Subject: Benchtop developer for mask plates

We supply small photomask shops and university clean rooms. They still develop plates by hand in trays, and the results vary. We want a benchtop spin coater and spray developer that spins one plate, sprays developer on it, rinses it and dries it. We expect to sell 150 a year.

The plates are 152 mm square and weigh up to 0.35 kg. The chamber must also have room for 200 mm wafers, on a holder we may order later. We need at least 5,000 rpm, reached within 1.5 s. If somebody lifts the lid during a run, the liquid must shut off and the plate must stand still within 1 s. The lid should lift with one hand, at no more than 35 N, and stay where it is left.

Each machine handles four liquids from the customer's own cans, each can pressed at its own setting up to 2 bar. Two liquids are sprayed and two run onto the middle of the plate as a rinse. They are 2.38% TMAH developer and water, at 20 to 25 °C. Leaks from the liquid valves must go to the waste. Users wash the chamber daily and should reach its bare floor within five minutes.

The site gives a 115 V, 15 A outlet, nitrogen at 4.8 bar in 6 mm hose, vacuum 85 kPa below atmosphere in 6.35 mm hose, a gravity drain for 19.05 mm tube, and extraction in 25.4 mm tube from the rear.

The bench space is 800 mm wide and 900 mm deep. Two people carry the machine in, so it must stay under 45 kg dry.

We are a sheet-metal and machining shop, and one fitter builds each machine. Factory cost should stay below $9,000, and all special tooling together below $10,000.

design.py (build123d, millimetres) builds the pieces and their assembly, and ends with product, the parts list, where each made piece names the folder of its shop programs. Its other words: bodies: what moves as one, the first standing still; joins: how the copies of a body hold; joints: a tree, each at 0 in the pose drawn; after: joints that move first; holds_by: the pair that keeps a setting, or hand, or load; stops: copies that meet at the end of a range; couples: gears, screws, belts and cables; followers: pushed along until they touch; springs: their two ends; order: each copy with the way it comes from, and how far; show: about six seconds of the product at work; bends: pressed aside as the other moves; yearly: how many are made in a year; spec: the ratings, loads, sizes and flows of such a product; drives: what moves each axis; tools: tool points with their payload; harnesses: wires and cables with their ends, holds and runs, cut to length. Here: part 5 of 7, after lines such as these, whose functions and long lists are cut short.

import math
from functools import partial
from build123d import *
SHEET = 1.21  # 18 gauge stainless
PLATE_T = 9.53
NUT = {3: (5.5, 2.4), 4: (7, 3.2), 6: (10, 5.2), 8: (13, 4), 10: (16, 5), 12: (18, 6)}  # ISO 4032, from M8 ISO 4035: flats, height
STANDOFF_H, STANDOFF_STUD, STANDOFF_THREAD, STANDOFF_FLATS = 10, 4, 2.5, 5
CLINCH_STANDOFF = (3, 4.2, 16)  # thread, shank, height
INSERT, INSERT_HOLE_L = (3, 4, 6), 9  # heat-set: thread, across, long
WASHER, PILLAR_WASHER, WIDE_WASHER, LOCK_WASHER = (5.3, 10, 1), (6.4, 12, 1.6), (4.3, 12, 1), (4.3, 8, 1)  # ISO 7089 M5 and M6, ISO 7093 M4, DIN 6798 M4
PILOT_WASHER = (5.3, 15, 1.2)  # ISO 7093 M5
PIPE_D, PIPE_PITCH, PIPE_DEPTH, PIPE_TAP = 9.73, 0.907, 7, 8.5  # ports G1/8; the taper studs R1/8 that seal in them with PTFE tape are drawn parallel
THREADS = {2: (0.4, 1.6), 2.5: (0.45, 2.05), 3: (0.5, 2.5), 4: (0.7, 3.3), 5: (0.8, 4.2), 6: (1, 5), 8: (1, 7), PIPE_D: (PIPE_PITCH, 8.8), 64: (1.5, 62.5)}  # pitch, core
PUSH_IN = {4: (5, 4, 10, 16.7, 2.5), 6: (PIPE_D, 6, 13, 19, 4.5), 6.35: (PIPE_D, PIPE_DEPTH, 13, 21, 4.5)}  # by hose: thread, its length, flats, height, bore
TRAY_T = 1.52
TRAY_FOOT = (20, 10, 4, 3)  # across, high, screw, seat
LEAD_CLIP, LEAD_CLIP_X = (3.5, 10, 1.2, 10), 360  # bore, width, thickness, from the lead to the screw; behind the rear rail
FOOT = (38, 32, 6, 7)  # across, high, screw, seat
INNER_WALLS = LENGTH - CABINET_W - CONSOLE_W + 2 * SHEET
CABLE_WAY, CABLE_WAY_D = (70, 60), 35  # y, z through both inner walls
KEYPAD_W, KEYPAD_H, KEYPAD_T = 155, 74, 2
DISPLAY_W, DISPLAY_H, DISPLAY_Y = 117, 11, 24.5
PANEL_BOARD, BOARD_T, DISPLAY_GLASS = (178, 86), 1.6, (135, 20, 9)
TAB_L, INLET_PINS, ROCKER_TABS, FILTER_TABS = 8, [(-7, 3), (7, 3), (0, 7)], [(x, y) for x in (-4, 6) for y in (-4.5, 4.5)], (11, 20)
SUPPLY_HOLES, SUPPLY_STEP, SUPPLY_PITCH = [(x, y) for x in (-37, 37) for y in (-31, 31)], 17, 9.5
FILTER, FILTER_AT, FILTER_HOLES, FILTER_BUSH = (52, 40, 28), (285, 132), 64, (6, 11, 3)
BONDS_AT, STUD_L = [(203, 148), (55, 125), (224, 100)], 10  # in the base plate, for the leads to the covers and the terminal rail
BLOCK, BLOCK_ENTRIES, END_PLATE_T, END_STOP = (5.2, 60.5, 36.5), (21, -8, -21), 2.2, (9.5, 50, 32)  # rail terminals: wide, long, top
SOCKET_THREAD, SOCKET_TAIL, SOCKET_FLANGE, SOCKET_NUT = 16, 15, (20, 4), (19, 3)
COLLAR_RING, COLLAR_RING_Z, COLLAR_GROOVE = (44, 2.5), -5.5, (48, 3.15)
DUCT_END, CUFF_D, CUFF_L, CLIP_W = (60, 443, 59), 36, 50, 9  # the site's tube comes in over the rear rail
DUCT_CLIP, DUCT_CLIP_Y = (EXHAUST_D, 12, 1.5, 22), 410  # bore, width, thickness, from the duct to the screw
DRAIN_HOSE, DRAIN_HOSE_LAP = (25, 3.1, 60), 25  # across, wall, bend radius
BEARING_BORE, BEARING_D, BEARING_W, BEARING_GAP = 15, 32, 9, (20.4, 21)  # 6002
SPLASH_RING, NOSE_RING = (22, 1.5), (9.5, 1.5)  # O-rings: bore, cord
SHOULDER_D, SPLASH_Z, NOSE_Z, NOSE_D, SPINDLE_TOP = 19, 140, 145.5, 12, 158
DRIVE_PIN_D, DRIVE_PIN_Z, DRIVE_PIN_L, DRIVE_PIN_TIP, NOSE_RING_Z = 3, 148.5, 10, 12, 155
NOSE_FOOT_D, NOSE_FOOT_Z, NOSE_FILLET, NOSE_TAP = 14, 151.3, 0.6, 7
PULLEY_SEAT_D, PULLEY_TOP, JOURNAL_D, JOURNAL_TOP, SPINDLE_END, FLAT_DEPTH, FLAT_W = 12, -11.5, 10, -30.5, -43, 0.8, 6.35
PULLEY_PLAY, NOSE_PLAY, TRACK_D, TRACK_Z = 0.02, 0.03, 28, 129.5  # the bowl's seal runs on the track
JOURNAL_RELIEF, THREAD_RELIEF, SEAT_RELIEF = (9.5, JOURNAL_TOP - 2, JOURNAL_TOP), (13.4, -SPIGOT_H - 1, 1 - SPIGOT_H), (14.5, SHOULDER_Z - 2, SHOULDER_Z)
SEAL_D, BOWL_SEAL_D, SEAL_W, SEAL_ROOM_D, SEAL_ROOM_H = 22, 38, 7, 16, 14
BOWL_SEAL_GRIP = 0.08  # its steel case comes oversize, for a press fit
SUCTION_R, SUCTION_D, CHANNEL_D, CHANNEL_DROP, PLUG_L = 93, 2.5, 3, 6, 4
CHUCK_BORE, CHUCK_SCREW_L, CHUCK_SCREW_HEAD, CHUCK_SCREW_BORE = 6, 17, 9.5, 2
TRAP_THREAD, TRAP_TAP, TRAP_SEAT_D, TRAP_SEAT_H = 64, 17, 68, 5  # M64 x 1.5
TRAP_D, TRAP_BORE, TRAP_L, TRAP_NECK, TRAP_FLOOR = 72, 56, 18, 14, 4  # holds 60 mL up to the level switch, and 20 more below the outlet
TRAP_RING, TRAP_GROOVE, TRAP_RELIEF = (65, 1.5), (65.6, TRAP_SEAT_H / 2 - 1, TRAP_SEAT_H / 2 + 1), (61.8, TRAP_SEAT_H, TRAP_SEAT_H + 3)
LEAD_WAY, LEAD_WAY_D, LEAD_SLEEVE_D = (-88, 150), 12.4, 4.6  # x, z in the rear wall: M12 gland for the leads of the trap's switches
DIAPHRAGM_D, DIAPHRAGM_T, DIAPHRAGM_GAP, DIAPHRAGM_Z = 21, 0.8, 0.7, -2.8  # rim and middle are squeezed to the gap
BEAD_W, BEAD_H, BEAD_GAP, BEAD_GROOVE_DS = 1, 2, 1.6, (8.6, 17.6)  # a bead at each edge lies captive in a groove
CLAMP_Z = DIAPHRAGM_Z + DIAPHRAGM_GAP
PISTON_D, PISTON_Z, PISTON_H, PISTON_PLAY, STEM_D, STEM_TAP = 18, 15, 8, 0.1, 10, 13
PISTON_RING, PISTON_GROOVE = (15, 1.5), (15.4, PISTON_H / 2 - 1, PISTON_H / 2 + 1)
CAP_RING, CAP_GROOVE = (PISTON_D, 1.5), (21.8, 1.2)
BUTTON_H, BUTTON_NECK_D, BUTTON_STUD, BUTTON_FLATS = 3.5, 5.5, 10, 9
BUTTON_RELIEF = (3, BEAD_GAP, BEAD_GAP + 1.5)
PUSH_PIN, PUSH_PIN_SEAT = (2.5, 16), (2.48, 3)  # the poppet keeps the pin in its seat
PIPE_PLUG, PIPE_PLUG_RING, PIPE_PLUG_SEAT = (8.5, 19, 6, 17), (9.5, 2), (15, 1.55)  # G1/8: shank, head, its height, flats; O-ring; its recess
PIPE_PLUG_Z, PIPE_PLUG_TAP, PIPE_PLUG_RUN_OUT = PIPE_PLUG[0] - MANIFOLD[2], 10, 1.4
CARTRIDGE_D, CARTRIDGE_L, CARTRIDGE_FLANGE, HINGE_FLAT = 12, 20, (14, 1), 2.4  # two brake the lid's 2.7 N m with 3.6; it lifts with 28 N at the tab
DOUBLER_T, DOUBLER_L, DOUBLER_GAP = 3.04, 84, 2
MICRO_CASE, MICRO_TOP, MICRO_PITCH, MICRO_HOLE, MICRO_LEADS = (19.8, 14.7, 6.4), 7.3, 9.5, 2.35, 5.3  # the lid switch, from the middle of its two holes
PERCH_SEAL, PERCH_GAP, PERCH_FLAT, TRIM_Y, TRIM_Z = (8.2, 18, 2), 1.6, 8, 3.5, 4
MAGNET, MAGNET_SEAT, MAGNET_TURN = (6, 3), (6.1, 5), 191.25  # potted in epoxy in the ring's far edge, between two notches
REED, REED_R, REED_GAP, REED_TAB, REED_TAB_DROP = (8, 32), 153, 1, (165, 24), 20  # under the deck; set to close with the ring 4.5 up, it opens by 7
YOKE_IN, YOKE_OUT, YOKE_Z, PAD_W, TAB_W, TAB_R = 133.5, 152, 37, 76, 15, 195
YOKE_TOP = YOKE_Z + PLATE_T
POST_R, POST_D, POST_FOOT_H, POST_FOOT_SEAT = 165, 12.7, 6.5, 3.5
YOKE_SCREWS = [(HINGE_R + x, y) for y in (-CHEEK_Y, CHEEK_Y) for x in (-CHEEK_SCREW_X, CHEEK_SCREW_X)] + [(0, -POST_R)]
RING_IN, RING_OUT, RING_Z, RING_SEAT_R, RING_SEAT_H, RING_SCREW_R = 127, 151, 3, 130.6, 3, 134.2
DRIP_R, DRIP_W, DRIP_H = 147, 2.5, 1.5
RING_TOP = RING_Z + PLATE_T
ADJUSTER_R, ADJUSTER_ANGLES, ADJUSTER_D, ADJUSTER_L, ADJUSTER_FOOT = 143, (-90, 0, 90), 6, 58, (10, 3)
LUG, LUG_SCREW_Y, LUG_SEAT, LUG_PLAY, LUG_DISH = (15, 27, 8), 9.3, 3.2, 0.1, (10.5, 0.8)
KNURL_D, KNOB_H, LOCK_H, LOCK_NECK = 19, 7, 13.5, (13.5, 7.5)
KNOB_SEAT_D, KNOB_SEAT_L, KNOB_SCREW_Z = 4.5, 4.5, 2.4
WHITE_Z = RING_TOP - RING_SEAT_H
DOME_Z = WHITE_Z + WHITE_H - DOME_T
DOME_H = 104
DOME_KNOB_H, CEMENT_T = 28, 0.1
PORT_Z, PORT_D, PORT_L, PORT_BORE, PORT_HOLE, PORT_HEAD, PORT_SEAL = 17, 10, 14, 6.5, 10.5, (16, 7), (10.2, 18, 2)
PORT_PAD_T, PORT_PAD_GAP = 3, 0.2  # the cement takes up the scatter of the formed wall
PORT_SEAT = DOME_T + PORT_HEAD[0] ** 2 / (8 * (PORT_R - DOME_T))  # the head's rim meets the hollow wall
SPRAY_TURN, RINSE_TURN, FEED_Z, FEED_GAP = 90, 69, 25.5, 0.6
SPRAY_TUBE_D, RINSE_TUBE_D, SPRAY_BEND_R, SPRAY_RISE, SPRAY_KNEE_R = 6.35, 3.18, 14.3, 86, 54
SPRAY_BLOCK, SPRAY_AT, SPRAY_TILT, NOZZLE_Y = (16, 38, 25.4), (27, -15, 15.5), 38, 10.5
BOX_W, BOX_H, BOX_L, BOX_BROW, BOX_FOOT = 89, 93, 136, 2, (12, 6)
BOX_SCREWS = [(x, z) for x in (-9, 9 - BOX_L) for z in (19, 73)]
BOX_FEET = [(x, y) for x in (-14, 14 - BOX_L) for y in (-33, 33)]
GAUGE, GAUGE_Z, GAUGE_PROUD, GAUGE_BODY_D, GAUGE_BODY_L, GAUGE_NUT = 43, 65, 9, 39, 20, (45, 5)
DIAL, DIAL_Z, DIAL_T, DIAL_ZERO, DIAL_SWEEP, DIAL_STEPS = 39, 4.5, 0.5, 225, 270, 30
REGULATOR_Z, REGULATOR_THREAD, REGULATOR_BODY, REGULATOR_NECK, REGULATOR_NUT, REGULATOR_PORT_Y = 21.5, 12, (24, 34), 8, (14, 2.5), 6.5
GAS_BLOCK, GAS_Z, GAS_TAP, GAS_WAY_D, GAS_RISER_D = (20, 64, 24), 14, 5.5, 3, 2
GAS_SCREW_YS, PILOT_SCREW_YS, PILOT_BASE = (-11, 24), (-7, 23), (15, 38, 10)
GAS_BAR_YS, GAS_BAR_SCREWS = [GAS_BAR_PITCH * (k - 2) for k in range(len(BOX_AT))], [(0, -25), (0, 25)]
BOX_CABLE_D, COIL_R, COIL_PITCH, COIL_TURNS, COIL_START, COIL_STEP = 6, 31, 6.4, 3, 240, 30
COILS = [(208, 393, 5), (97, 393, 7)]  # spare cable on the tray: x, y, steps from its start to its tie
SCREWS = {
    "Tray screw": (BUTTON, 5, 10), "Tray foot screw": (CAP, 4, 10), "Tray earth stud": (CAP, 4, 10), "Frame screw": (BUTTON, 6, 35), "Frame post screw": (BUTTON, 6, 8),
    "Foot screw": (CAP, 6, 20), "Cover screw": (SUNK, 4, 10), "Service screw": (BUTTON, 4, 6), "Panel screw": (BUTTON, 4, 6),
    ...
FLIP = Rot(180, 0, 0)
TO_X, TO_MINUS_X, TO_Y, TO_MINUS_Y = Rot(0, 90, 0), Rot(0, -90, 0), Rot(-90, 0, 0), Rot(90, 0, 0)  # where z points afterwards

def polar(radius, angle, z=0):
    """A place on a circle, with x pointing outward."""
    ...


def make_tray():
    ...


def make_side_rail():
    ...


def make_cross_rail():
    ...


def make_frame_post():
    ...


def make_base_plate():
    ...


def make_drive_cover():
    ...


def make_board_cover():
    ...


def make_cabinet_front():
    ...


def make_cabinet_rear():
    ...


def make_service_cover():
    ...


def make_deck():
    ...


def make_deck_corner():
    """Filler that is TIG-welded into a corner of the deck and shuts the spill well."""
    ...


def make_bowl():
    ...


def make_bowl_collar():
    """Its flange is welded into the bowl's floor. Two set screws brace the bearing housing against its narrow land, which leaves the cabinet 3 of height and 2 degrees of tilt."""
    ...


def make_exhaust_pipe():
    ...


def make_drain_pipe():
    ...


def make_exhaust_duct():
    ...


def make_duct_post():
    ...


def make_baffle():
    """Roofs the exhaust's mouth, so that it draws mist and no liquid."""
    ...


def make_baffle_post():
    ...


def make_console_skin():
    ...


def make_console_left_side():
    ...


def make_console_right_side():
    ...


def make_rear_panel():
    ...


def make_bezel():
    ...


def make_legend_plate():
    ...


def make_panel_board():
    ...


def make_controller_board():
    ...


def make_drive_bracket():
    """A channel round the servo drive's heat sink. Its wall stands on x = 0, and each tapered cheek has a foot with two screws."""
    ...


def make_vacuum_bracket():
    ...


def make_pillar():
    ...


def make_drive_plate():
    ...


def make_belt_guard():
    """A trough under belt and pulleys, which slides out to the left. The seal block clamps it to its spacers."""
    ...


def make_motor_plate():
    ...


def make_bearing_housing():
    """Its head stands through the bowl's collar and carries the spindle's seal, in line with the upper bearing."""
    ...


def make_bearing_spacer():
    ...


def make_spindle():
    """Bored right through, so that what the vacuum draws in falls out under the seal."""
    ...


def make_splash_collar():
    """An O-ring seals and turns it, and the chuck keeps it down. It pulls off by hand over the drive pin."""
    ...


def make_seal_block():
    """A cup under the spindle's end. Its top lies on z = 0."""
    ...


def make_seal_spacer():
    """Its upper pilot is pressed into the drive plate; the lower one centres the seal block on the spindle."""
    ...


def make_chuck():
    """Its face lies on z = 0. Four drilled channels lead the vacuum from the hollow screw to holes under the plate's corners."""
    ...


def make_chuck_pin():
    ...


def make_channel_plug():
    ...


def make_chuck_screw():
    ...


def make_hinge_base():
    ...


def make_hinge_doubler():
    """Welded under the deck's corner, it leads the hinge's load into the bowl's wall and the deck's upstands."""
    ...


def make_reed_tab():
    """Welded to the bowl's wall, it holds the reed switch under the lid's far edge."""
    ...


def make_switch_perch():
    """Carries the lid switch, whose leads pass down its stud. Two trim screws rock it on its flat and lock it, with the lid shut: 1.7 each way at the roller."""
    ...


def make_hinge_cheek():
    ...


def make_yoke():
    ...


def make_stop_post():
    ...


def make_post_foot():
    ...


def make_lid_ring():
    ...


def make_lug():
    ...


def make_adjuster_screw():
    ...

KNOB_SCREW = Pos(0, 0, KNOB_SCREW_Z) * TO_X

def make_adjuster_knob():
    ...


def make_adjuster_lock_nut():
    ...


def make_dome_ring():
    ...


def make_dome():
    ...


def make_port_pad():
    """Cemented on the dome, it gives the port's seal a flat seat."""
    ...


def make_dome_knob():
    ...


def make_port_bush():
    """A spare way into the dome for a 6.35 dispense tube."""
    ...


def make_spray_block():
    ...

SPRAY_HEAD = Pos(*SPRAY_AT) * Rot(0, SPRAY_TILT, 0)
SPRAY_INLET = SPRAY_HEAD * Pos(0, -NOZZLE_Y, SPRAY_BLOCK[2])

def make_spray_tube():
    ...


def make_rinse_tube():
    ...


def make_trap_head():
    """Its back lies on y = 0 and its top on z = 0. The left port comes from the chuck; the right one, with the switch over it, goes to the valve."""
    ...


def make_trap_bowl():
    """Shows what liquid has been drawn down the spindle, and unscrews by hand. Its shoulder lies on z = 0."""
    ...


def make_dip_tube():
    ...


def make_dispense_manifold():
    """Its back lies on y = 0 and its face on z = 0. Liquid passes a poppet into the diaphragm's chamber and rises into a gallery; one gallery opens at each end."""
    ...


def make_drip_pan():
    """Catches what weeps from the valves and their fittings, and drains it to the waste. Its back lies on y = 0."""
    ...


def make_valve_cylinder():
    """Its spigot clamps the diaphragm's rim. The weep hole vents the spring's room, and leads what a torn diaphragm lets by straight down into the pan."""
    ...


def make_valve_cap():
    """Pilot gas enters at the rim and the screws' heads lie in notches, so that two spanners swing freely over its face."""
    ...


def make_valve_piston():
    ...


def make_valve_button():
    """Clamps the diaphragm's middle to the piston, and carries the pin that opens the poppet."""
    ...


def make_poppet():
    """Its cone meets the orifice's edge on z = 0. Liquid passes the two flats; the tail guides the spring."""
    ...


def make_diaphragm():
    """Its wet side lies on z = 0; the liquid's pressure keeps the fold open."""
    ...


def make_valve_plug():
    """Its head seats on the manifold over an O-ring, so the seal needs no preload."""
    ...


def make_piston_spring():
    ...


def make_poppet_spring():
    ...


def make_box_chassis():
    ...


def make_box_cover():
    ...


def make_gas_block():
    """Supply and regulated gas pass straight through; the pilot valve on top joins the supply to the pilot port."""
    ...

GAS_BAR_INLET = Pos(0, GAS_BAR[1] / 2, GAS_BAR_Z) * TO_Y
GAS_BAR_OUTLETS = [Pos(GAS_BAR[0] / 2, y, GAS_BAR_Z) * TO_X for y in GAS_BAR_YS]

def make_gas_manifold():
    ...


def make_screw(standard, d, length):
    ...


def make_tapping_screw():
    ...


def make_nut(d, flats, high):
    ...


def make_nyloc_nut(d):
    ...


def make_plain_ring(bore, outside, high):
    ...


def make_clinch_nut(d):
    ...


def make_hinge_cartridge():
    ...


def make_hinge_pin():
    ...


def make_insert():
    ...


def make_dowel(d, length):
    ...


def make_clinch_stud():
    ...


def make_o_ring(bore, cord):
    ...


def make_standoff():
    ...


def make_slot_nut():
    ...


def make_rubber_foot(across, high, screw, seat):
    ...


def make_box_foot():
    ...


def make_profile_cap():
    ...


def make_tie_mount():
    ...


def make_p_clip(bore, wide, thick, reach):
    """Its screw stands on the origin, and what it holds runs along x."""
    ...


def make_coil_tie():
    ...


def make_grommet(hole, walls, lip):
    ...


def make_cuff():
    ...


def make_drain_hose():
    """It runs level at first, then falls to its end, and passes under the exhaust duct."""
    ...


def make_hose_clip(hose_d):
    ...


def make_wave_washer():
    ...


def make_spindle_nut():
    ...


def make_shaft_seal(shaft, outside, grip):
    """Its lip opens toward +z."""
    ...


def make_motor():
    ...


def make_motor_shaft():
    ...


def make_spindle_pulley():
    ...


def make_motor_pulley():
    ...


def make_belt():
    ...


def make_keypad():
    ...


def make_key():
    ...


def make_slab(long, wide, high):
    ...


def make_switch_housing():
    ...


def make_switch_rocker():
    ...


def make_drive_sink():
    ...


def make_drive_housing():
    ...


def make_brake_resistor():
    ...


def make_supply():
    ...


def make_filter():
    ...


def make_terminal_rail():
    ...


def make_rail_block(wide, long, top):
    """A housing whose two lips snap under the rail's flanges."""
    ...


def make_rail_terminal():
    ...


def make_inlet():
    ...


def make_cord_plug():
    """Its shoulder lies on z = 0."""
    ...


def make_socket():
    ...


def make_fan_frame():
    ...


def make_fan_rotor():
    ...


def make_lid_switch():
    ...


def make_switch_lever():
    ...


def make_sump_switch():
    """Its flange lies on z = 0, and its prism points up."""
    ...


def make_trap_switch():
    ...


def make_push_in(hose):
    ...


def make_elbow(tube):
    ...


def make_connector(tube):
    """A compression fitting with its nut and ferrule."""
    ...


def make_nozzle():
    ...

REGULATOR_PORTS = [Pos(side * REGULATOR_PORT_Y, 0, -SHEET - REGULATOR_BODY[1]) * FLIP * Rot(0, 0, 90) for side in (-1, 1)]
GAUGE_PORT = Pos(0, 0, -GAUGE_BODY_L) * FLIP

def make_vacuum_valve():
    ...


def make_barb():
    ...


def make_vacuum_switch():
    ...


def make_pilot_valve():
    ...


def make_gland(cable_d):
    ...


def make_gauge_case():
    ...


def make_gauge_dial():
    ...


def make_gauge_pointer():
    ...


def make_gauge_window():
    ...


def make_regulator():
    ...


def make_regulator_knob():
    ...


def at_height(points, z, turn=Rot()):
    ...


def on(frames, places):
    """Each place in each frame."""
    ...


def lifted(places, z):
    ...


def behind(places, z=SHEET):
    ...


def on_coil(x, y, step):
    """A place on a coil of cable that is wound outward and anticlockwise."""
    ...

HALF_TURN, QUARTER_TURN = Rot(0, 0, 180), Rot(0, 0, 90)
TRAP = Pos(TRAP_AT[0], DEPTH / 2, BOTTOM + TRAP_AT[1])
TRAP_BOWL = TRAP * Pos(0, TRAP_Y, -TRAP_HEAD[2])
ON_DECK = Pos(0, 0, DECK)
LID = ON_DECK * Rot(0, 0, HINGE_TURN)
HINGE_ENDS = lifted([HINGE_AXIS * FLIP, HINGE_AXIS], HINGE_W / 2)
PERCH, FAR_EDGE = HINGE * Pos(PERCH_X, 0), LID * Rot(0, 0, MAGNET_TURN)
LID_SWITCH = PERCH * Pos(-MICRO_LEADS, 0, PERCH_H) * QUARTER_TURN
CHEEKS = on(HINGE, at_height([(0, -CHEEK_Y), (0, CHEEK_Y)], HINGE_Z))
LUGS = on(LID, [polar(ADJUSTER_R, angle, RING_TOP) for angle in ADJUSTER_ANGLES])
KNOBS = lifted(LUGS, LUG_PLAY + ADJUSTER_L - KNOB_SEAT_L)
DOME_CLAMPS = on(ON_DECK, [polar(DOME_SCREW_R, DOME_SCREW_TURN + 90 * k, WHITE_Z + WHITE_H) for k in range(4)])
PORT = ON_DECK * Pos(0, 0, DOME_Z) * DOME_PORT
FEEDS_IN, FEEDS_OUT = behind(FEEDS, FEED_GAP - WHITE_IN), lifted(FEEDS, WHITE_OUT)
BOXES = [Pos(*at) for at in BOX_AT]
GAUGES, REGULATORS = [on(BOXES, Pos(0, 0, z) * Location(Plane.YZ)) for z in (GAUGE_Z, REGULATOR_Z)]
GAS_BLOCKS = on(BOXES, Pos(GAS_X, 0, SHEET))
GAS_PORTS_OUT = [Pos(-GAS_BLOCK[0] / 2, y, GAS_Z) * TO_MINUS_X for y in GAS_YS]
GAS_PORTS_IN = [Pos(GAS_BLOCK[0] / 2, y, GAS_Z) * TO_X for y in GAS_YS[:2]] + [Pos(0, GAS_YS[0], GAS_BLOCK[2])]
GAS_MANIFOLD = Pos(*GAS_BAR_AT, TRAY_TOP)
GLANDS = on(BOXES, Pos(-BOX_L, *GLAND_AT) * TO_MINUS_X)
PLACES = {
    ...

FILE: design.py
    "Lid switch screw": on(LID_SWITCH, at_height([(-MICRO_PITCH / 2, 0), (MICRO_PITCH / 2, 0)], MICRO_CASE[2])),
    "Reed tab": lifted(FAR_EDGE, -REED_TAB_DROP),
    "Reed switch": behind(FAR_EDGE * Pos(REED_R, 0), SHEET + REED_GAP),
    "Reed nut": behind(FAR_EDGE * Pos(REED_R, 0), REED_TAB_DROP + DOUBLER_T),
    "Lid magnet": [FAR_EDGE * Pos(DRIP_R, 0, RING_Z + MAGNET_SEAT[1]) * FLIP],
    "Hinge pin": HINGE_ENDS,
    "Hinge cheek": CHEEKS,
    "Hinge set screw": lifted(on(CHEEKS, TO_X), HINGE_FLAT + SCREWS["Hinge set screw"][2]),
    "Yoke": lifted(LID, YOKE_Z),
    "Yoke screw": on(LID, at_height(YOKE_SCREWS, YOKE_TOP)),
    "Stop post": [LID * Pos(0, -POST_R, POST_FOOT_H)],
    "Post foot": [LID * Pos(0, -POST_R)],
    "Post foot screw": [LID * Pos(0, -POST_R, POST_FOOT_SEAT) * FLIP],
    "Adjuster screw": lifted(LUGS, LUG_PLAY),
    "Adjuster lock nut": lifted(LUGS, YOKE_TOP - RING_TOP),
    "Adjuster knob": KNOBS,
    "Knob screw": lifted(on(KNOBS, KNOB_SCREW), KNOB_SEAT_D / 2 - 0.02 + SCREWS["Knob screw"][2]),
    "Lug": LUGS,
    "Lug screw": on(LUGS, at_height([(0, -LUG_SCREW_Y), (0, LUG_SCREW_Y)], LUG[2] - LUG_SEAT)),
    "Lid ring": lifted(LID, RING_Z),
    "Ring screw": on(LID, [polar(RING_SCREW_R, 45 + 90 * k, RING_TOP) for k in range(4)]),
    "Dome ring": lifted(ON_DECK, WHITE_Z),
    "Dome": lifted(ON_DECK, DOME_Z),
    "Dome knob": lifted(ON_DECK, DOME_Z + DOME_H + CEMENT_T),
    "Dome washer": DOME_CLAMPS,
    "Dome screw": lifted(DOME_CLAMPS, WIDE_WASHER[2]),
    "Port pad": [PORT],
    "Port bush": lifted(PORT, -PORT_SEAT),
    "Port seal": lifted(PORT, PORT_PAD_T),
    "Port nut": lifted(PORT, PORT_PAD_T + 0.85 * PORT_SEAL[2]),
    "Lid fitting": FEEDS_OUT,
    "Lid connector": [FEEDS_IN[0], ON_DECK * SPRAY_INLET * QUARTER_TURN],
    "Rinse connector": FEEDS_IN[1:],
    "Spray tube": [ON_DECK],
    "Rinse tube": [ON_DECK * Rot(0, 0, RINSE_TURN)],
    "Spray block": [ON_DECK * SPRAY_HEAD],
    "Nozzle": on(ON_DECK * SPRAY_HEAD, at_height([(0, -NOZZLE_Y), (0, NOZZLE_Y)], 0, FLIP)),
    "Gallery plug": [ON_DECK * SPRAY_HEAD * Pos(0, -SPRAY_BLOCK[1] / 2, SPRAY_BLOCK[2] / 2) * TO_MINUS_Y],

    "Box chassis": BOXES,
    "Box cover": BOXES,
    "Box screw": on(BOXES, lifted([Pos(x, 0, z) * side for side in (TO_MINUS_Y, TO_Y) for x, z in BOX_SCREWS], BOX_W / 2)),
    "Box foot": on(BOXES, at_height(BOX_FEET, 0)),
    "Gauge case": GAUGES,
    "Gauge dial": lifted(GAUGES, DIAL_Z),
    "Gauge pointer": on(GAUGES, Rot(0, 0, DIAL_ZERO)),
    "Gauge window": lifted(GAUGES, DIAL_Z),
    "Gauge nut": behind(GAUGES),
    "Regulator": REGULATORS,
    "Regulator knob": REGULATORS,
    "Regulator nut": REGULATORS,
    "Gas block": GAS_BLOCKS,
    "Gas block screw": behind(on(GAS_BLOCKS, [Pos(0, y) for y in GAS_SCREW_YS])),
    "Pilot valve": lifted(GAS_BLOCKS, GAS_BLOCK[2]),
    "Pilot valve screw": on(GAS_BLOCKS, [Pos(0, y, GAS_BLOCK[2] + PILOT_BASE[2]) for y in PILOT_SCREW_YS]),
    "Gas fitting": on(GAS_BLOCKS, GAS_PORTS_OUT + GAS_PORTS_IN),
    "Regulator fitting": on(REGULATORS, REGULATOR_PORTS),
    "Gauge fitting": on(GAUGES, GAUGE_PORT),
    "Gland": GLANDS,
    "Gland nut": behind(GLANDS),
    "Gas manifold": [GAS_MANIFOLD],
    "Gas manifold screw": on(GAS_MANIFOLD, at_height(GAS_BAR_SCREWS, -TRAY_T, FLIP)),
    "Gas inlet": [GAS_MANIFOLD * GAS_BAR_INLET],
    "Gas outlet": on(GAS_MANIFOLD, GAS_BAR_OUTLETS),
    "Coil tie": [on_coil(x, y, step + 360 // COIL_STEP) for x, y, step in COILS],
}


def placed(name, piece=None):
    """The copies of a piece; without one, of the screw of that name."""
    piece = make_screw(*SCREWS[name]) if piece is None else piece
    return [place * piece for place in PLACES[name]]


if __name__ == "__main__":
    assembly = Compound(children=[
        *placed("Tray", make_tray()),  # Tray
        *placed("Side rail", make_side_rail()),  # Side rail
        *placed("Cross rail", make_cross_rail()),  # Cross rail
        *placed("Frame post", make_frame_post()),  # Frame post
        *placed("Profile cap", make_profile_cap()),  # Profile cap
        *placed("Slot nut", make_slot_nut()),  # Slot nut
        *placed("Tray screw"),  # Tray screw
        *placed("Frame screw"),  # Frame screw
        *placed("Frame post screw"),  # Frame post screw
        *placed("Tray foot", make_rubber_foot(*TRAY_FOOT)),  # Tray foot
        *placed("Tray foot screw"),  # Tray foot screw
        *placed("Tray foot nut", make_nyloc_nut(4)),  # Tray foot nut
        *placed("Base plate", make_base_plate()),  # Base plate
        *placed("Foot", make_rubber_foot(*FOOT)),  # Foot
        *placed("Foot screw"),  # Foot screw
        *placed("Foot nut", make_nyloc_nut(6)),  # Foot nut
        *placed("Cabinet front", make_cabinet_front()),  # Cabinet front
        *placed("Cabinet rear", make_cabinet_rear()),  # Cabinet rear
        *placed("Cabinet nut", make_clinch_nut(4)),  # Cabinet nut
        *placed("Cover screw"),  # Cover screw
        *placed("Service cover", make_service_cover()),  # Service cover
        *placed("Service nut", make_clinch_nut(4)),  # Service nut
        *placed("Service screw"),  # Service screw
        *placed("Drive cover", make_drive_cover()),  # Drive cover
        *placed("Board cover", make_board_cover()),  # Board cover
        *placed("Side cover nut", make_clinch_nut(4)),  # Side cover nut
        *placed("Side cover screw"),  # Side cover screw
        *placed("Deck", make_deck()),  # Deck
        *placed("Deck corner", make_deck_corner()),  # Deck corner
        *placed("Bowl", make_bowl()),  # Bowl
        *placed("Bowl collar", make_bowl_collar()),  # Bowl collar
        *placed("Collar screw"),  # Collar screw
        *placed("Collar O-ring", make_o_ring(*COLLAR_RING)),  # Collar O-ring
        *placed("Sump seal", make_plain_ring(*PORT_SEAL)),  # Sump seal
        *placed("Sump switch", make_sump_switch()),  # Sump switch
        *placed("Sump nut", make_nut(10, *NUT[10])),  # Sump nut
        *placed("Bowl seal", make_shaft_seal(TRACK_D, BOWL_SEAL_D + BOWL_SEAL_GRIP, 0.04)),  # Bowl seal
        *placed("Exhaust pipe", make_exhaust_pipe()),  # Exhaust pipe
        *placed("Drain pipe", make_drain_pipe()),  # Drain pipe
        *placed("Exhaust duct", make_exhaust_duct()),  # Exhaust duct
        *placed("Duct post", make_duct_post()),  # Duct post
        *placed("Duct clip", make_p_clip(*DUCT_CLIP)),  # Duct clip
        *placed("Duct post screw"),  # Duct post screw
        *placed("Cuff", make_cuff()),  # Cuff
        *placed("Hose clip", make_hose_clip(CUFF_D)),  # Hose clip
        *placed("Drain hose", make_drain_hose()),  # Drain hose
        *placed("Drain clip", make_hose_clip(DRAIN_HOSE[0])),  # Drain clip
        *placed("Baffle post", make_baffle_post()),  # Baffle post
        *placed("Baffle", make_baffle()),  # Baffle
        *placed("Baffle screw"),  # Baffle screw
        *placed("Console skin", make_console_skin()),  # Console skin
        *placed("Console left side", make_console_left_side()),  # Console left side
        *placed("Console right side", make_console_right_side()),  # Console right side
        *placed("Console nut", make_clinch_nut(4)),  # Console nut
        *placed("Rear panel", make_rear_panel()),  # Rear panel
        *placed("Panel nut", make_clinch_nut(4)),  # Panel nut
        *placed("Panel screw"),  # Panel screw
        *placed("Grommet", make_grommet(CABLE_WAY_D, INNER_WALLS, 3.5)),  # Grommet
        *placed("Bezel", make_bezel()),  # Bezel
        *placed("Keypad", make_keypad()),  # Keypad
        *placed("Key", make_key()),  # Key
        *placed("Display window", make_slab(DISPLAY_W, DISPLAY_H, KEYPAD_T)),  # Display window
        *placed("Display", make_slab(*DISPLAY_GLASS)),  # Display
        *placed("Panel board", make_panel_board()),  # Panel board
        *placed("Legend plate", make_legend_plate()),  # Legend plate
        *placed("Power switch", make_switch_housing()),  # Power switch
        *placed("Rocker", make_switch_rocker()),  # Rocker
        *placed("Controller board", make_controller_board()),  # Controller board
        *placed("Board standoff", make_plain_ring(*CLINCH_STANDOFF)),  # Board standoff
        *placed("Board screw"),  # Board screw
        *placed("Standoff", make_standoff()),  # Standoff
        *placed("Panel board screw"),  # Panel board screw
        *placed("Power supply", make_supply()),  # Power supply
        *placed("Supply screw"),  # Supply screw
        *placed("Drive bracket", make_drive_bracket()),  # Drive bracket
        *placed("Bracket washer", make_plain_ring(*LOCK_WASHER)),  # Bracket washer
        *placed("Bracket screw"),  # Bracket screw
        *placed("Servo drive sink", make_drive_sink()),  # Servo drive sink
        *placed("Servo drive", make_drive_housing()),  # Servo drive
        *placed("Servo drive nut", make_clinch_nut(4)),  # Servo drive nut
        *placed("Servo drive screw"),  # Servo drive screw
        *placed("Brake resistor", make_brake_resistor()),  # Brake resistor
        *placed("Resistor screw"),  # Resistor screw
        *placed("Mains filter", make_filter()),  # Mains filter
        *placed("Filter bush", make_slab(*FILTER_BUSH)),  # Filter bush
        *placed("Filter tab", make_slab(0.8, 6.3, TAB_L)),  # Filter tab
        *placed("Filter screw"),  # Filter screw
        *placed("Terminal rail", make_terminal_rail()),  # Terminal rail
        *placed("Terminal rail screw"),  # Terminal rail screw
        *placed("Live terminal", make_rail_terminal()),  # Live terminal
        *placed("Neutral terminal", make_rail_terminal()),  # Neutral terminal
        *placed("Earth terminal", make_rail_terminal()),  # Earth terminal
        *placed("End plate", make_rail_block(END_PLATE_T, *BLOCK[1:])),  # End plate
        *placed("End stop", make_rail_block(*END_STOP)),  # End stop
        *placed("Earth stud"),  # Earth stud
        *placed("Earth nut", make_nut(4, *NUT[4])),  # Earth nut
        *placed("Earth washer", make_plain_ring(*LOCK_WASHER)),  # Earth washer
        *placed("Bonding stud", make_clinch_stud()),  # Bonding stud
        *placed("Bonding washer", make_plain_ring(*LOCK_WASHER)),  # Bonding washer
        *placed("Bonding nut", make_nut(4, *NUT[4])),  # Bonding nut
        *placed("Tray earth stud"),  # Tray earth stud
        *placed("Lead clip", make_p_clip(*LEAD_CLIP)),  # Lead clip
        *placed("Lead clip screw"),  # Lead clip screw
        *placed("Tie mount", make_tie_mount()),  # Tie mount
        *placed("Mains inlet", make_inlet()),  # Mains inlet
        *placed("Cord plug", make_cord_plug()),  # Cord plug
        *placed("Inlet screw"),  # Inlet screw
        *placed("Inlet nut", make_nut(3, *NUT[3])),  # Inlet nut
        *placed("Socket", make_socket()),  # Socket
        *placed("Socket nut", make_nut(SOCKET_THREAD, *SOCKET_NUT)),  # Socket nut
        *placed("Fan frame", make_fan_frame()),  # Fan frame
        *placed("Fan rotor", make_fan_rotor()),  # Fan rotor
        *placed("Fan screw"),  # Fan screw
        *placed("Fan nut", make_nyloc_nut(4)),  # Fan nut
        *placed("Pillar", make_pillar()),  # Pillar
        *placed("Pillar washer", make_plain_ring(*PILLAR_WASHER)),  # Pillar washer
        *placed("Pillar foot screw"),  # Pillar foot screw
        *placed("Pillar head screw"),  # Pillar head screw
        *placed("Drive plate", make_drive_plate()),  # Drive plate
        *placed("Bearing housing", make_bearing_housing()),  # Bearing housing
        *placed("Housing screw"),  # Housing screw
        *placed("Wave washer", make_wave_washer()),  # Wave washer
        *placed("Bearing outer ring", make_plain_ring(BEARING_GAP[1], BEARING_D, BEARING_W)),  # Bearing outer ring
        *placed("Bearing inner ring", make_plain_ring(BEARING_BORE, BEARING_GAP[0], BEARING_W)),  # Bearing inner ring
        *placed("Bearing spacer", make_bearing_spacer()),  # Bearing spacer
        *placed("Spindle", make_spindle()),  # Spindle
        *placed("Spindle nut", make_spindle_nut()),  # Spindle nut
        *placed("Spindle pulley", make_spindle_pulley()),  # Spindle pulley
        *placed("Spindle pulley screw"),  # Spindle pulley screw
        *placed("Belt", make_belt()),  # Belt
        *placed("Belt guard", make_belt_guard()),  # Belt guard
        *placed("Motor plate", make_motor_plate()),  # Motor plate
        *placed("Motor", make_motor()),  # Motor
        *placed("Motor shaft", make_motor_shaft()),  # Motor shaft
        *placed("Motor pulley", make_motor_pulley()),  # Motor pulley
        *placed("Motor pulley screw"),  # Motor pulley screw
        *placed("Washer", make_plain_ring(*WASHER)),  # Washer
        *placed("Motor screw"),  # Motor screw
        *placed("Tension screw"),  # Tension screw
        *placed("Seal spacer", make_seal_spacer()),  # Seal spacer
        *placed("Seal block", make_seal_block()),  # Seal block
        *placed("Seal block washer", make_plain_ring(*PILOT_WASHER)),  # Seal block washer
        *placed("Seal block screw"),  # Seal block screw
        *placed("Shaft seal", make_shaft_seal(JOURNAL_D, SEAL_D, 0.2)),  # Shaft seal
        *placed("Splash collar", make_splash_collar()),  # Splash collar
        *placed("Splash O-ring", make_o_ring(*SPLASH_RING)),  # Splash O-ring
        *placed("Drive pin", make_dowel(DRIVE_PIN_D, DRIVE_PIN_L)),  # Drive pin
        *placed("Nose O-ring", make_o_ring(*NOSE_RING)),  # Nose O-ring
        *placed("Chuck", make_chuck()),  # Chuck
        *placed("Chuck pin", make_chuck_pin()),  # Chuck pin
        *placed("Channel plug", make_channel_plug()),  # Channel plug
        *placed("Chuck screw", make_chuck_screw()),  # Chuck screw
        *placed("Vacuum bracket", make_vacuum_bracket()),  # Vacuum bracket
        *placed("Vacuum valve", make_vacuum_valve()),  # Vacuum valve
        *placed("Vacuum valve screw"),  # Vacuum valve screw
        *placed("Vacuum barb", make_barb()),  # Vacuum barb
        *placed("Trap head", make_trap_head()),  # Trap head
        *placed("Trap bowl", make_trap_bowl()),  # Trap bowl
        *placed("Trap O-ring", make_o_ring(*TRAP_RING)),  # Trap O-ring
        *placed("Dip tube", make_dip_tube()),  # Dip tube
        *placed("Trap nut", make_clinch_nut(5)),  # Trap nut
        *placed("Trap screw"),  # Trap screw
        *placed("Lead gland", make_gland(LEAD_SLEEVE_D)),  # Lead gland
        *placed("Lead gland nut", make_nut(12, *NUT[12])),  # Lead gland nut
        *placed("Vacuum switch", make_vacuum_switch()),  # Vacuum switch
        *placed("Trap switch", make_trap_switch()),  # Trap switch
        *placed("Suction fitting", make_push_in(6.35)),  # Suction fitting
        *placed("Vacuum fitting", make_push_in(6)),  # Vacuum fitting
        *placed("Dispense manifold", make_dispense_manifold()),  # Dispense manifold
        *placed("Manifold nut", make_clinch_nut(5)),  # Manifold nut
        *placed("Manifold screw"),  # Manifold screw
        *placed("Drip pan", make_drip_pan()),  # Drip pan
        *placed("Drip pan nut", make_clinch_nut(4)),  # Drip pan nut
        *placed("Drip pan screw"),  # Drip pan screw
        *placed("Pan fitting", make_push_in(6.35)),  # Pan fitting
        *placed("Valve insert", make_insert()),  # Valve insert
        *placed("Poppet", make_poppet()),  # Poppet
        *placed("Poppet spring", make_poppet_spring()),  # Poppet spring
        *placed("Valve plug ring", make_o_ring(*PIPE_PLUG_RING)),  # Valve plug ring
        *placed("Valve plug", make_valve_plug()),  # Valve plug
        *placed("Diaphragm", make_diaphragm()),  # Diaphragm
        *placed("Valve button", make_valve_button()),  # Valve button
        *placed("Push pin", make_dowel(*PUSH_PIN)),  # Push pin
        *placed("Valve cylinder", make_valve_cylinder()),  # Valve cylinder
        *placed("Weep plug"),  # Weep plug
        *placed("Piston spring", make_piston_spring()),  # Piston spring
        *placed("Valve piston", make_valve_piston()),  # Valve piston
        *placed("Piston O-ring", make_o_ring(*PISTON_RING)),  # Piston O-ring
        *placed("Cap O-ring", make_o_ring(*CAP_RING)),  # Cap O-ring
        *placed("Valve cap", make_valve_cap()),  # Valve cap
        *placed("Valve screw"),  # Valve screw
        *placed("Suck-back screw"),  # Suck-back screw
        *placed("Suck-back nut", make_nut(4, *NUT[4])),  # Suck-back nut
        *placed("Valve connector", make_connector(SPRAY_TUBE_D)),  # Valve connector
        *placed("Rinse elbow", make_elbow(SPRAY_TUBE_D)),  # Rinse elbow
        *placed("Pilot fitting", make_push_in(4)),  # Pilot fitting
        *placed("Hinge base", make_hinge_base()),  # Hinge base
        *placed("Hinge doubler", make_hinge_doubler()),  # Hinge doubler
        *placed("Hinge screw"),  # Hinge screw
        *placed("Hinge cartridge", make_hinge_cartridge()),  # Hinge cartridge
        *placed("Lid switch", make_lid_switch()),  # Lid switch
        *placed("Switch lever", make_switch_lever()),  # Switch lever
        *placed("Lid switch screw"),  # Lid switch screw
        *placed("Switch perch", make_switch_perch()),  # Switch perch
        *placed("Perch seal", make_plain_ring(*PERCH_SEAL)),  # Perch seal
        *placed("Trim screw"),  # Trim screw
        *placed("Perch nut", make_nut(8, *NUT[8])),  # Perch nut
        *placed("Reed tab", make_reed_tab()),  # Reed tab
        *placed("Reed switch", make_dowel(*REED)),  # Reed switch
        *placed("Reed nut", make_nut(8, *NUT[8])),  # Reed nut
        *placed("Lid magnet", make_dowel(*MAGNET)),  # Lid magnet
        *placed("Hinge pin", make_hinge_pin()),  # Hinge pin
        *placed("Hinge cheek", make_hinge_cheek()),  # Hinge cheek
        *placed("Hinge set screw"),  # Hinge set screw
        *placed("Yoke", make_yoke()),  # Yoke
        *placed("Yoke screw"),  # Yoke screw
        *placed("Stop post", make_stop_post()),  # Stop post
        *placed("Post foot", make_post_foot()),  # Post foot
        *placed("Post foot screw"),  # Post foot screw
        *placed("Adjuster screw", make_adjuster_screw()),  # Adjuster screw
        *placed("Adjuster lock nut", make_adjuster_lock_nut()),  # Adjuster lock nut

        *placed("Adjuster knob", make_adjuster_knob()),  # Adjuster knob
        *placed("Knob screw"),  # Knob screw
        *placed("Lug", make_lug()),  # Lug
        *placed("Lug screw"),  # Lug screw
        *placed("Lid ring", make_lid_ring()),  # Lid ring
        *placed("Ring screw"),  # Ring screw
        *placed("Dome ring", make_dome_ring()),  # Dome ring
        *placed("Dome", make_dome()),  # Dome
        *placed("Dome knob", make_dome_knob()),  # Dome knob
        *placed("Dome washer", make_plain_ring(*WIDE_WASHER)),  # Dome washer
        *placed("Dome screw"),  # Dome screw
        *placed("Port pad", make_port_pad()),  # Port pad
        *placed("Port bush", make_port_bush()),  # Port bush
        *placed("Port seal", make_plain_ring(*PORT_SEAL)),  # Port seal
        *placed("Port nut", make_nut(PORT_D, *NUT[PORT_D])),  # Port nut
        *placed("Lid fitting", make_push_in(6.35)),  # Lid fitting
        *placed("Lid connector", make_connector(SPRAY_TUBE_D)),  # Lid connector
        *placed("Rinse connector", make_connector(RINSE_TUBE_D)),  # Rinse connector
        *placed("Spray tube", make_spray_tube()),  # Spray tube
        *placed("Rinse tube", make_rinse_tube()),  # Rinse tube
        *placed("Spray block", make_spray_block()),  # Spray block
        *placed("Nozzle", make_nozzle()),  # Nozzle
        *placed("Gallery plug"),  # Gallery plug
        *placed("Box chassis", make_box_chassis()),  # Box chassis
        *placed("Box cover", make_box_cover()),  # Box cover
        *placed("Box screw", make_tapping_screw()),  # Box screw
        *placed("Box foot", make_box_foot()),  # Box foot
        *placed("Gauge case", make_gauge_case()),  # Gauge case
        *placed("Gauge dial", make_gauge_dial()),  # Gauge dial
        *placed("Gauge pointer", make_gauge_pointer()),  # Gauge pointer
        *placed("Gauge window", make_gauge_window()),  # Gauge window
        *placed("Gauge nut", make_plain_ring(GAUGE_BODY_D, *GAUGE_NUT)),  # Gauge nut
        *placed("Regulator", make_regulator()),  # Regulator
        *placed("Regulator knob", make_regulator_knob()),  # Regulator knob
        *placed("Regulator nut", make_nut(REGULATOR_THREAD, *REGULATOR_NUT)),  # Regulator nut
        *placed("Gas block", make_gas_block()),  # Gas block
        *placed("Gas block screw"),  # Gas block screw
        *placed("Pilot valve", make_pilot_valve()),  # Pilot valve
        *placed("Pilot valve screw"),  # Pilot valve screw
        *placed("Gas fitting", make_push_in(4)),  # Gas fitting
        *placed("Regulator fitting", make_push_in(4)),  # Regulator fitting
        *placed("Gauge fitting", make_push_in(4)),  # Gauge fitting
        *placed("Gland", make_gland(BOX_CABLE_D)),  # Gland
        *placed("Gland nut", make_nut(12, *NUT[12])),  # Gland nut
        *placed("Gas manifold", make_gas_manifold()),  # Gas manifold
        *placed("Gas manifold screw"),  # Gas manifold screw
        *placed("Gas inlet", make_push_in(6)),  # Gas inlet
        *placed("Gas outlet", make_push_in(4)),  # Gas outlet
        *placed("Coil tie", make_coil_tie()),  # Coil tie
    ])


# ================================================================ product
def copies(*names):
    return [f"{name}-{k + 1}" for name in names for k in range(len(PLACES[name]))]


def place_of(copy):
    name, number = copy.rsplit("-", 1)
    return PLACES[name][int(number) - 1]


def point(place, z=0):
    return [round(value, 3) for value in (place * Pos(0, 0, z)).position]


def way(place):
    return [round(value, 6) for value in place.z_axis.direction]


def thread(male, d, pitch, start, end, place=Pos()):
    return {"male": male, "d": d, "pitch": pitch, "from": point(place, start), "to": point(place, end)}


def pipe_port(place):
    return thread(False, PIPE_D, PIPE_PITCH, 0, -PIPE_DEPTH - 0.5, place)


def gas_port(place):
    return thread(False, 5, 0.8, 0, -6, place)


def made(material, finish, *threads):
    return {"material": material, "finish": finish, **({"threads": list(threads)} if threads else {})}


def unit(bought, material, finish, grams, *threads, **more):
    return {"bought": bought, **made(material, finish, *threads), "grams": grams, **more}


def standard(bought, finish="stainless steel"):
    return {"bought": bought, "finish": finish}


def put(parts, direction=(0, 0, 1), travel=30):
    """One step; parts are copies, or the name of a piece or of a group."""
    return [{"put": parts if isinstance(parts, list) else [parts] if parts not in PLACES else copies(parts), "from": list(direction), "travel": travel}]


def fit(parts, travel=None, side=1):
    """Steps in which each copy comes along its own axis; those that come the same way go in together."""
    ways = {}
    for copy in parts if isinstance(parts, list) else copies(parts) if parts in PLACES else [parts]:
        name = copy.rsplit("-", 1)[0]
        ways.setdefault((tuple(side * value + 0 for value in way(place_of(copy))), travel or SCREWS.get(name, (0, 0, 10))[2] + 2), []).append(copy)
    return [step for (direction, far), together in ways.items() for step in put(together, direction, far)]


def lead(parts, *moves):
    return [{"put": parts, "path": [list(move) for move in moves]}]


def group(name, first, *steps):
    return [{"group": name, "steps": [{"put": first if isinstance(first, list) else [first]}, *(step for some in steps for step in some)]}]


def joined(parts, others, how):
    """Deals the parts out evenly among the others."""
    return [[part, others[k * len(others) // len(parts)], how] for k, part in enumerate(parts)]


ABOVE, BELOW, LEFT, RIGHT, FRONT, REAR = (0, 0, 1), (0, 0, -1), (-1, 0, 0), (1, 0, 0), (0, -1, 0), (0, 1, 0)
STAINLESS, ANODISED, WHITE, BLACK, RUBBER = "stainless steel", "aluminium", "white plastic", "black plastic", "black rubber"
SHEET_304, TURNED_303, WET_316 = [(f"stainless steel {grade}", STAINLESS) for grade in (304, 303, 316)]
MILLED, EXTRUDED, FOLDED, ACETAL = ("aluminium 6061-T6", ANODISED), ("aluminium 6063-T6", ANODISED), ("aluminium 5052-H32", ANODISED), ("acetal (POM)", WHITE)
NATURAL_PP = ("PP", "#f2eedf plastic")
PIPE_STUD = thread(True, PIPE_D, PIPE_PITCH, 0, -PIPE_DEPTH)
SERVO_MOTOR = "brushless servo motor with encoder, 80 flange, high-inertia rotor 1.56 kg cm2, 115 V 750 W, 2.39 N m, up to 6000 rpm, high-speed winding of 0.25 N m/A"
SERVO_AMP = "servo drive 0.75 kW, 115 V, 5.5 A, 16.5 A for 3 s, with torque limit, stop input, dynamic braking and a brake chopper of 190 V 15 A, 70 x 168 x 180"
TORQUE_HINGE = "torque hinge cartridge 12 x 20, knurled, pin 6 with flat, 1.8 N m closing and 1 N m opening, left and right"
MEMBRANE = "membrane keypad 155 x 74, 20 keys, with display filter, 5 V"
MAINS_SWITCH = "lit rocker switch 28 x 17.5, cut-out 24 x 14.5, 2-pole, 16 A, 125 V"
MICROSWITCH = "sealed subminiature microswitch with lever, roller, IP67, 24 V 0.1 A, with leads"
LINE_FILTER = "mains filter 250 V 16 A, chassis mount, 6.3 mm tabs"
COOLING_FAN = "axial fan 60 x 60 x 25 with brushless motor, 24 V 2 W, 38 m3/h"
PANEL_GAUGE = "square panel pressure gauge 43, 0 to 2 bar, M5 back entry"
GAS_REGULATOR = "miniature panel pressure regulator, 0 to 2 bar, M5 ports"
TUBE_FITTING = unit("compression fitting R1/8, 6.35 tube, 316", *WET_316, 24, PIPE_STUD)
AIR_FITTING = unit("push-in pneumatic fitting M5, 4 mm tube, straight, 10 bar", "brass", "nickel", 5, thread(True, 5, 0.8, 0, -PUSH_IN[4][1]))
WIDE_AIR_FITTING = unit("push-in pneumatic fitting G1/8, 6 mm tube, straight, 10 bar", "brass", "nickel", 14, thread(True, PIPE_D, PIPE_PITCH, 0, -PUSH_IN[6][1]))
WET_FITTING = unit("push-in fitting R1/8, 6.35 tube, straight, 316 with EPDM seal, vacuum to 10 bar", *WET_316, 15, PIPE_STUD)
BALL_BEARING = "sealed ball bearing 6002-2RS, 15 x 32 x 9, stainless"

MADE = {
    **dict.fromkeys(("Tray", "Cabinet front", "Cabinet rear", "Service cover", "Deck", "Deck corner", "Bowl", "Bowl collar", "Exhaust pipe", "Drain pipe", "Exhaust duct", "Baffle post", "Baffle",
                     "Console skin", "Console left side", "Console right side", "Rear panel", "Belt guard", "Drive cover", "Board cover", "Hinge doubler", "Reed tab", "Box chassis", "Box cover"), made(*SHEET_304)),
    **dict.fromkeys(("Side rail", "Cross rail", "Frame post"), made(*EXTRUDED)),
    **dict.fromkeys(("Drive bracket", "Vacuum bracket"), made(*FOLDED)),
    **dict.fromkeys(("Bezel", "Pillar", "Drive plate", "Motor plate", "Hinge base", "Hinge cheek", "Stop post", "Duct post", "Lug",
                     "Switch perch", "Gas block", "Gas manifold", "Valve cap"), made(*MILLED)),
    **dict.fromkeys(("Piston spring", "Poppet spring"), made(*SHEET_304)),
    **dict.fromkeys(("Splash collar", "Chuck", "Channel plug", "Post foot", "Valve cylinder"), made(*ACETAL)),
    **dict.fromkeys(("Bearing spacer", "Seal spacer"), made(*TURNED_303)),
    **dict.fromkeys(("Spray tube", "Rinse tube", "Dip tube", "Seal block"), made(*WET_316)),
    **dict.fromkeys(("Spray block", "Dispense manifold", "Drip pan"), made(*NATURAL_PP)),
    **dict.fromkeys(("Dome", "Dome knob", "Port pad"), made("acrylic", "clear")),
    **dict.fromkeys(("Panel board", "Controller board"), made("FR4", "green plastic")),
    "Base plate": made(FOLDED[0], "black paint"),
    "Legend plate": made("acrylic", BLACK),
    "Dome ring": made("HDPE", WHITE),
    "Spindle": made("stainless steel 420", STAINLESS, thread(False, 5, 0.8, SPINDLE_TOP, SPINDLE_TOP - NOSE_TAP), thread(True, BEARING_BORE, 1, PULLEY_TOP, THREAD_RELIEF[1])),
    "Chuck screw": made(*WET_316, thread(True, 5, 0.8, -CHUCK_SCREW_L, -CHANNEL_DROP - 2)),
    "Chuck pin": made("stainless steel 17-4PH", STAINLESS),
    **dict.fromkeys(("Lid ring", "Bearing housing"), made(MILLED[0], "nickel")),  # electroless nickel, which the developer doesn't attack
    "Port bush": made(*WET_316),
    "Trap head": made(*NATURAL_PP, thread(False, TRAP_THREAD, THREADS[TRAP_THREAD][0], TRAP_SEAT_H + 0.5, TRAP_TAP, TRAP.inverse() * TRAP_BOWL)),
    "Trap bowl": made("acrylic", "clear", thread(True, TRAP_THREAD, THREADS[TRAP_THREAD][0], TRAP_NECK, TRAP_RELIEF[2])),
    "Poppet": made("PTFE", WHITE),
    "Valve plug": made(*NATURAL_PP, thread(True, PIPE_D, PIPE_PITCH, -PIPE_PLUG[0], -PIPE_PLUG_RUN_OUT)),
    "Diaphragm": {**made("rubber EPDM", RUBBER), "flexible": True},
    "Valve piston": made(*ACETAL, thread(False, 4, 0.7, DIAPHRAGM_Z + BEAD_GAP - PISTON_Z, CLAMP_Z - PISTON_Z + STEM_TAP)),
    "Valve button": made(*WET_316, thread(True, 4, 0.7, BEAD_GAP + BUTTON_STUD, BUTTON_RELIEF[2])),
    "Yoke": made(*MILLED, *[thread(False, ADJUSTER_D, 1, PLATE_T, 0, polar(ADJUSTER_R, angle)) for angle in ADJUSTER_ANGLES]),
    "Adjuster screw": made(*TURNED_303, thread(True, ADJUSTER_D, 1, ADJUSTER_L - KNOB_SEAT_L, LUG[2] + 1)),
    "Adjuster lock nut": made(*TURNED_303, thread(False, ADJUSTER_D, 1, 0, LOCK_H)),
    "Adjuster knob": made(*TURNED_303),
}

BOUGHT = {
    **{name: standard(f"{kind} M{d}x{length}") for name, (kind, d, length) in SCREWS.items()},
    **dict.fromkeys(("Cabinet nut", "Service nut", "Side cover nut", "Drip pan nut", "Console nut", "Panel nut", "Servo drive nut"), standard("CLINCH M4")),
    **dict.fromkeys(("Earth nut", "Bonding nut"), standard("ISO4032 M4")),
    **dict.fromkeys(("Tray foot nut", "Fan nut"), standard("ISO10511 M4")),
    **{f"Bearing {ring} ring": unit(BALL_BEARING, "stainless steel 440C, hardened", STAINLESS, grams) for ring, grams in (("outer", 21), ("inner", 9))},
    **dict.fromkeys(("Suction fitting", "Lid fitting", "Pan fitting"), WET_FITTING),
    **dict.fromkeys(("Valve connector", "Lid connector"), TUBE_FITTING),
    **dict.fromkeys(("Gas fitting", "Regulator fitting", "Gauge fitting", "Gas outlet", "Pilot fitting"), AIR_FITTING),
    **dict.fromkeys(("Vacuum fitting", "Gas inlet"), WIDE_AIR_FITTING),
    **dict.fromkeys(("Manifold nut", "Trap nut"), standard("CLINCH M5")),
    **dict.fromkeys(("Earth washer", "Bonding washer", "Bracket washer"), unit("serrated lock washer DIN 6798 M4, stainless", *SHEET_304, 0.15)),
    "Bonding stud": standard(f"STUD M4x{STUD_L}"),
    "Foot nut": standard("ISO7040 M6"),
    "Inlet nut": standard("ISO4032 M3"),
    **dict.fromkeys(("Perch nut", "Reed nut"), standard("ISO4035 M8x1")),
    **dict.fromkeys(("Port nut", "Sump nut"), standard("ISO4035 M10x1")),
    "Lid magnet": standard(f"MAGNET {MAGNET[0]}x{MAGNET[1]}", "nickel"),
    **dict.fromkeys(("Gland nut", "Lead gland nut"), standard("ISO4035 M12x1.5")),
    **dict.fromkeys(("Gland", "Lead gland"), standard("GLAND M12", "grey plastic")),
    "Washer": standard("ISO7089 M5"),
    "Pillar washer": standard("ISO7089 M6"),
    "Board standoff": standard(f"STANDOFF M3x{CLINCH_STANDOFF[2]}"),
    "Box screw": standard("TAPPING 2.9x6.5"),
    "Box foot": standard("FOOT 12x6", RUBBER),
    "Drive pin": unit(f"hardened dowel pin {DRIVE_PIN_D} m6 x {DRIVE_PIN_L}, stainless C1, ISO 8734", "stainless steel 420, hardened", STAINLESS, 0.55),
    "Push pin": standard(f"ISO2338 {PUSH_PIN[0]}x{PUSH_PIN[1]}"),
    "Valve insert": standard(f"INSERT M{INSERT[0]}x{INSERT[2]}", "brass"),
    "Valve plug ring": {**standard("ORING 9.5x2", RUBBER), "material": "rubber EPDM"},
    "Splash O-ring": {**standard("ORING 22x1.5", RUBBER), "material": "rubber EPDM"},
    "Nose O-ring": {**standard("ORING 9.5x1.5", RUBBER), "material": "rubber EPDM"},
    "Trap O-ring": {**standard("ORING 65x1.5", RUBBER), "material": "rubber EPDM"},
    "Collar O-ring": {**standard("ORING 44x2.5", RUBBER), "material": "rubber EPDM"},
    "Piston O-ring": {**standard("ORING 15x1.5", RUBBER), "material": "rubber NBR"},
    "Cap O-ring": {**standard("ORING 18x1.5", RUBBER), "material": "rubber NBR"},
    **dict.fromkeys(("Port seal", "Sump seal"), unit("flat sealing washer 10 x 18 x 2, EPDM", "rubber EPDM", "white rubber", 0.4)),
    "Tie mount": unit("self-adhesive cable tie mount 19 x 19", "PA6", WHITE, 1),
    "Lead clip": unit("P-clip 3.5 mm, band 10 wide, nylon, M5", "pa66", BLACK, 0.5, flexible=True),
    "Duct clip": unit("P-clip 25 mm, band 12 wide, nylon, M5", "pa66", BLACK, 2.4, flexible=True),
    "Coil tie": unit("cable tie 3.6 x 140, nylon, 180 N", "pa66", "yellow plastic", 0.4, flexible=True),
    "Dome washer": unit("large washer ISO7093 M4, 12 x 1, stainless", *SHEET_304, 0.8),
    "Seal block washer": unit("large washer ISO7093 M5, 15 x 1.2, stainless", *SHEET_304, 1.5),
    "Slot nut": unit("T-slot nut for profile, slot 6, M5, drop-in with ball, steel", "mild steel", "zinc steel", 6.4, thread(False, 5, 0.8, 0.9, -5)),
    "Profile cap": unit("end cap for profile 30 x 30", "PA6", BLACK, 3),
    "Tray foot": unit("rubber foot 20 x 10, screw hole M4, 9 kg", "rubber", RUBBER, 3),
    "Foot": unit("rubber foot 38 x 32, screw hole M6, 36 kg", "rubber", RUBBER, 35),
    "Grommet": unit("rubber grommet for a 35 mm hole, 35 x 28, 3.5 mm panel", "rubber", RUBBER, 6, flexible=True),
    "Cuff": unit("gum rubber hose 24 x 36, 50 long", "rubber NR", "#e3c77e plastic", 25),
    "Hose clip": unit("worm-drive hose clip 25 to 40, 9 wide, stainless", *SHEET_304, 14),
    "Drain hose": unit("EPDM rubber hose 19 x 25, by the metre", "rubber EPDM", RUBBER, 75),
    "Drain clip": unit("worm-drive hose clip 16 to 27, 9 wide, stainless", *SHEET_304, 10),
    "Standoff": unit("male-female hexagon standoff M2.5 x 10 + 4, 5 across flats, brass", "brass", "nickel", 1.7,
                     thread(True, STANDOFF_THREAD, 0.45, 0, -STANDOFF_STUD), thread(False, STANDOFF_THREAD, 0.45, STANDOFF_H, STANDOFF_H - 6)),
    "Keypad": unit(MEMBRANE, "PC", BLACK, 24),
    "Key": unit(MEMBRANE, "PC", WHITE, 0.1),
    "Display window": unit(MEMBRANE, "PC", "#1d4f86 plastic", 3),
    "Display": unit("vacuum fluorescent display, 20 characters, 5 V 1.5 W", "glass", "dark grey plastic", 45),
    "Power switch": unit(MAINS_SWITCH, "pa66", BLACK, 7),
    "Rocker": unit(MAINS_SWITCH, "pc", "#7d1518 plastic", 1.6),
    "Power supply": unit("enclosed power supply 24 V 50 W, 2.2 A, 99 x 82 x 30", "aluminium", ANODISED, 230, *[thread(False, 3, 0.5, 0, 4, Pos(*at)) for at in SUPPLY_HOLES]),
    "Servo drive sink": unit(SERVO_AMP, "aluminium", ANODISED, 640),
    "Servo drive": unit(SERVO_AMP, "pc-abs v0", "dark grey plastic", 960),
    "Brake resistor": unit("braking resistor in an aluminium case, 15 ohm 60 W, 2 kJ a pulse, 115 x 40 x 20, with thermal fuse and leads", "aluminium", ANODISED, 170),
    "Mains filter": unit(LINE_FILTER, "steel", "zinc steel", 108),
    "Filter bush": unit(LINE_FILTER, "PBT-GF30 V0", BLACK, 0.15),
    "Filter tab": unit(LINE_FILTER, "brass", "nickel", 0.35),
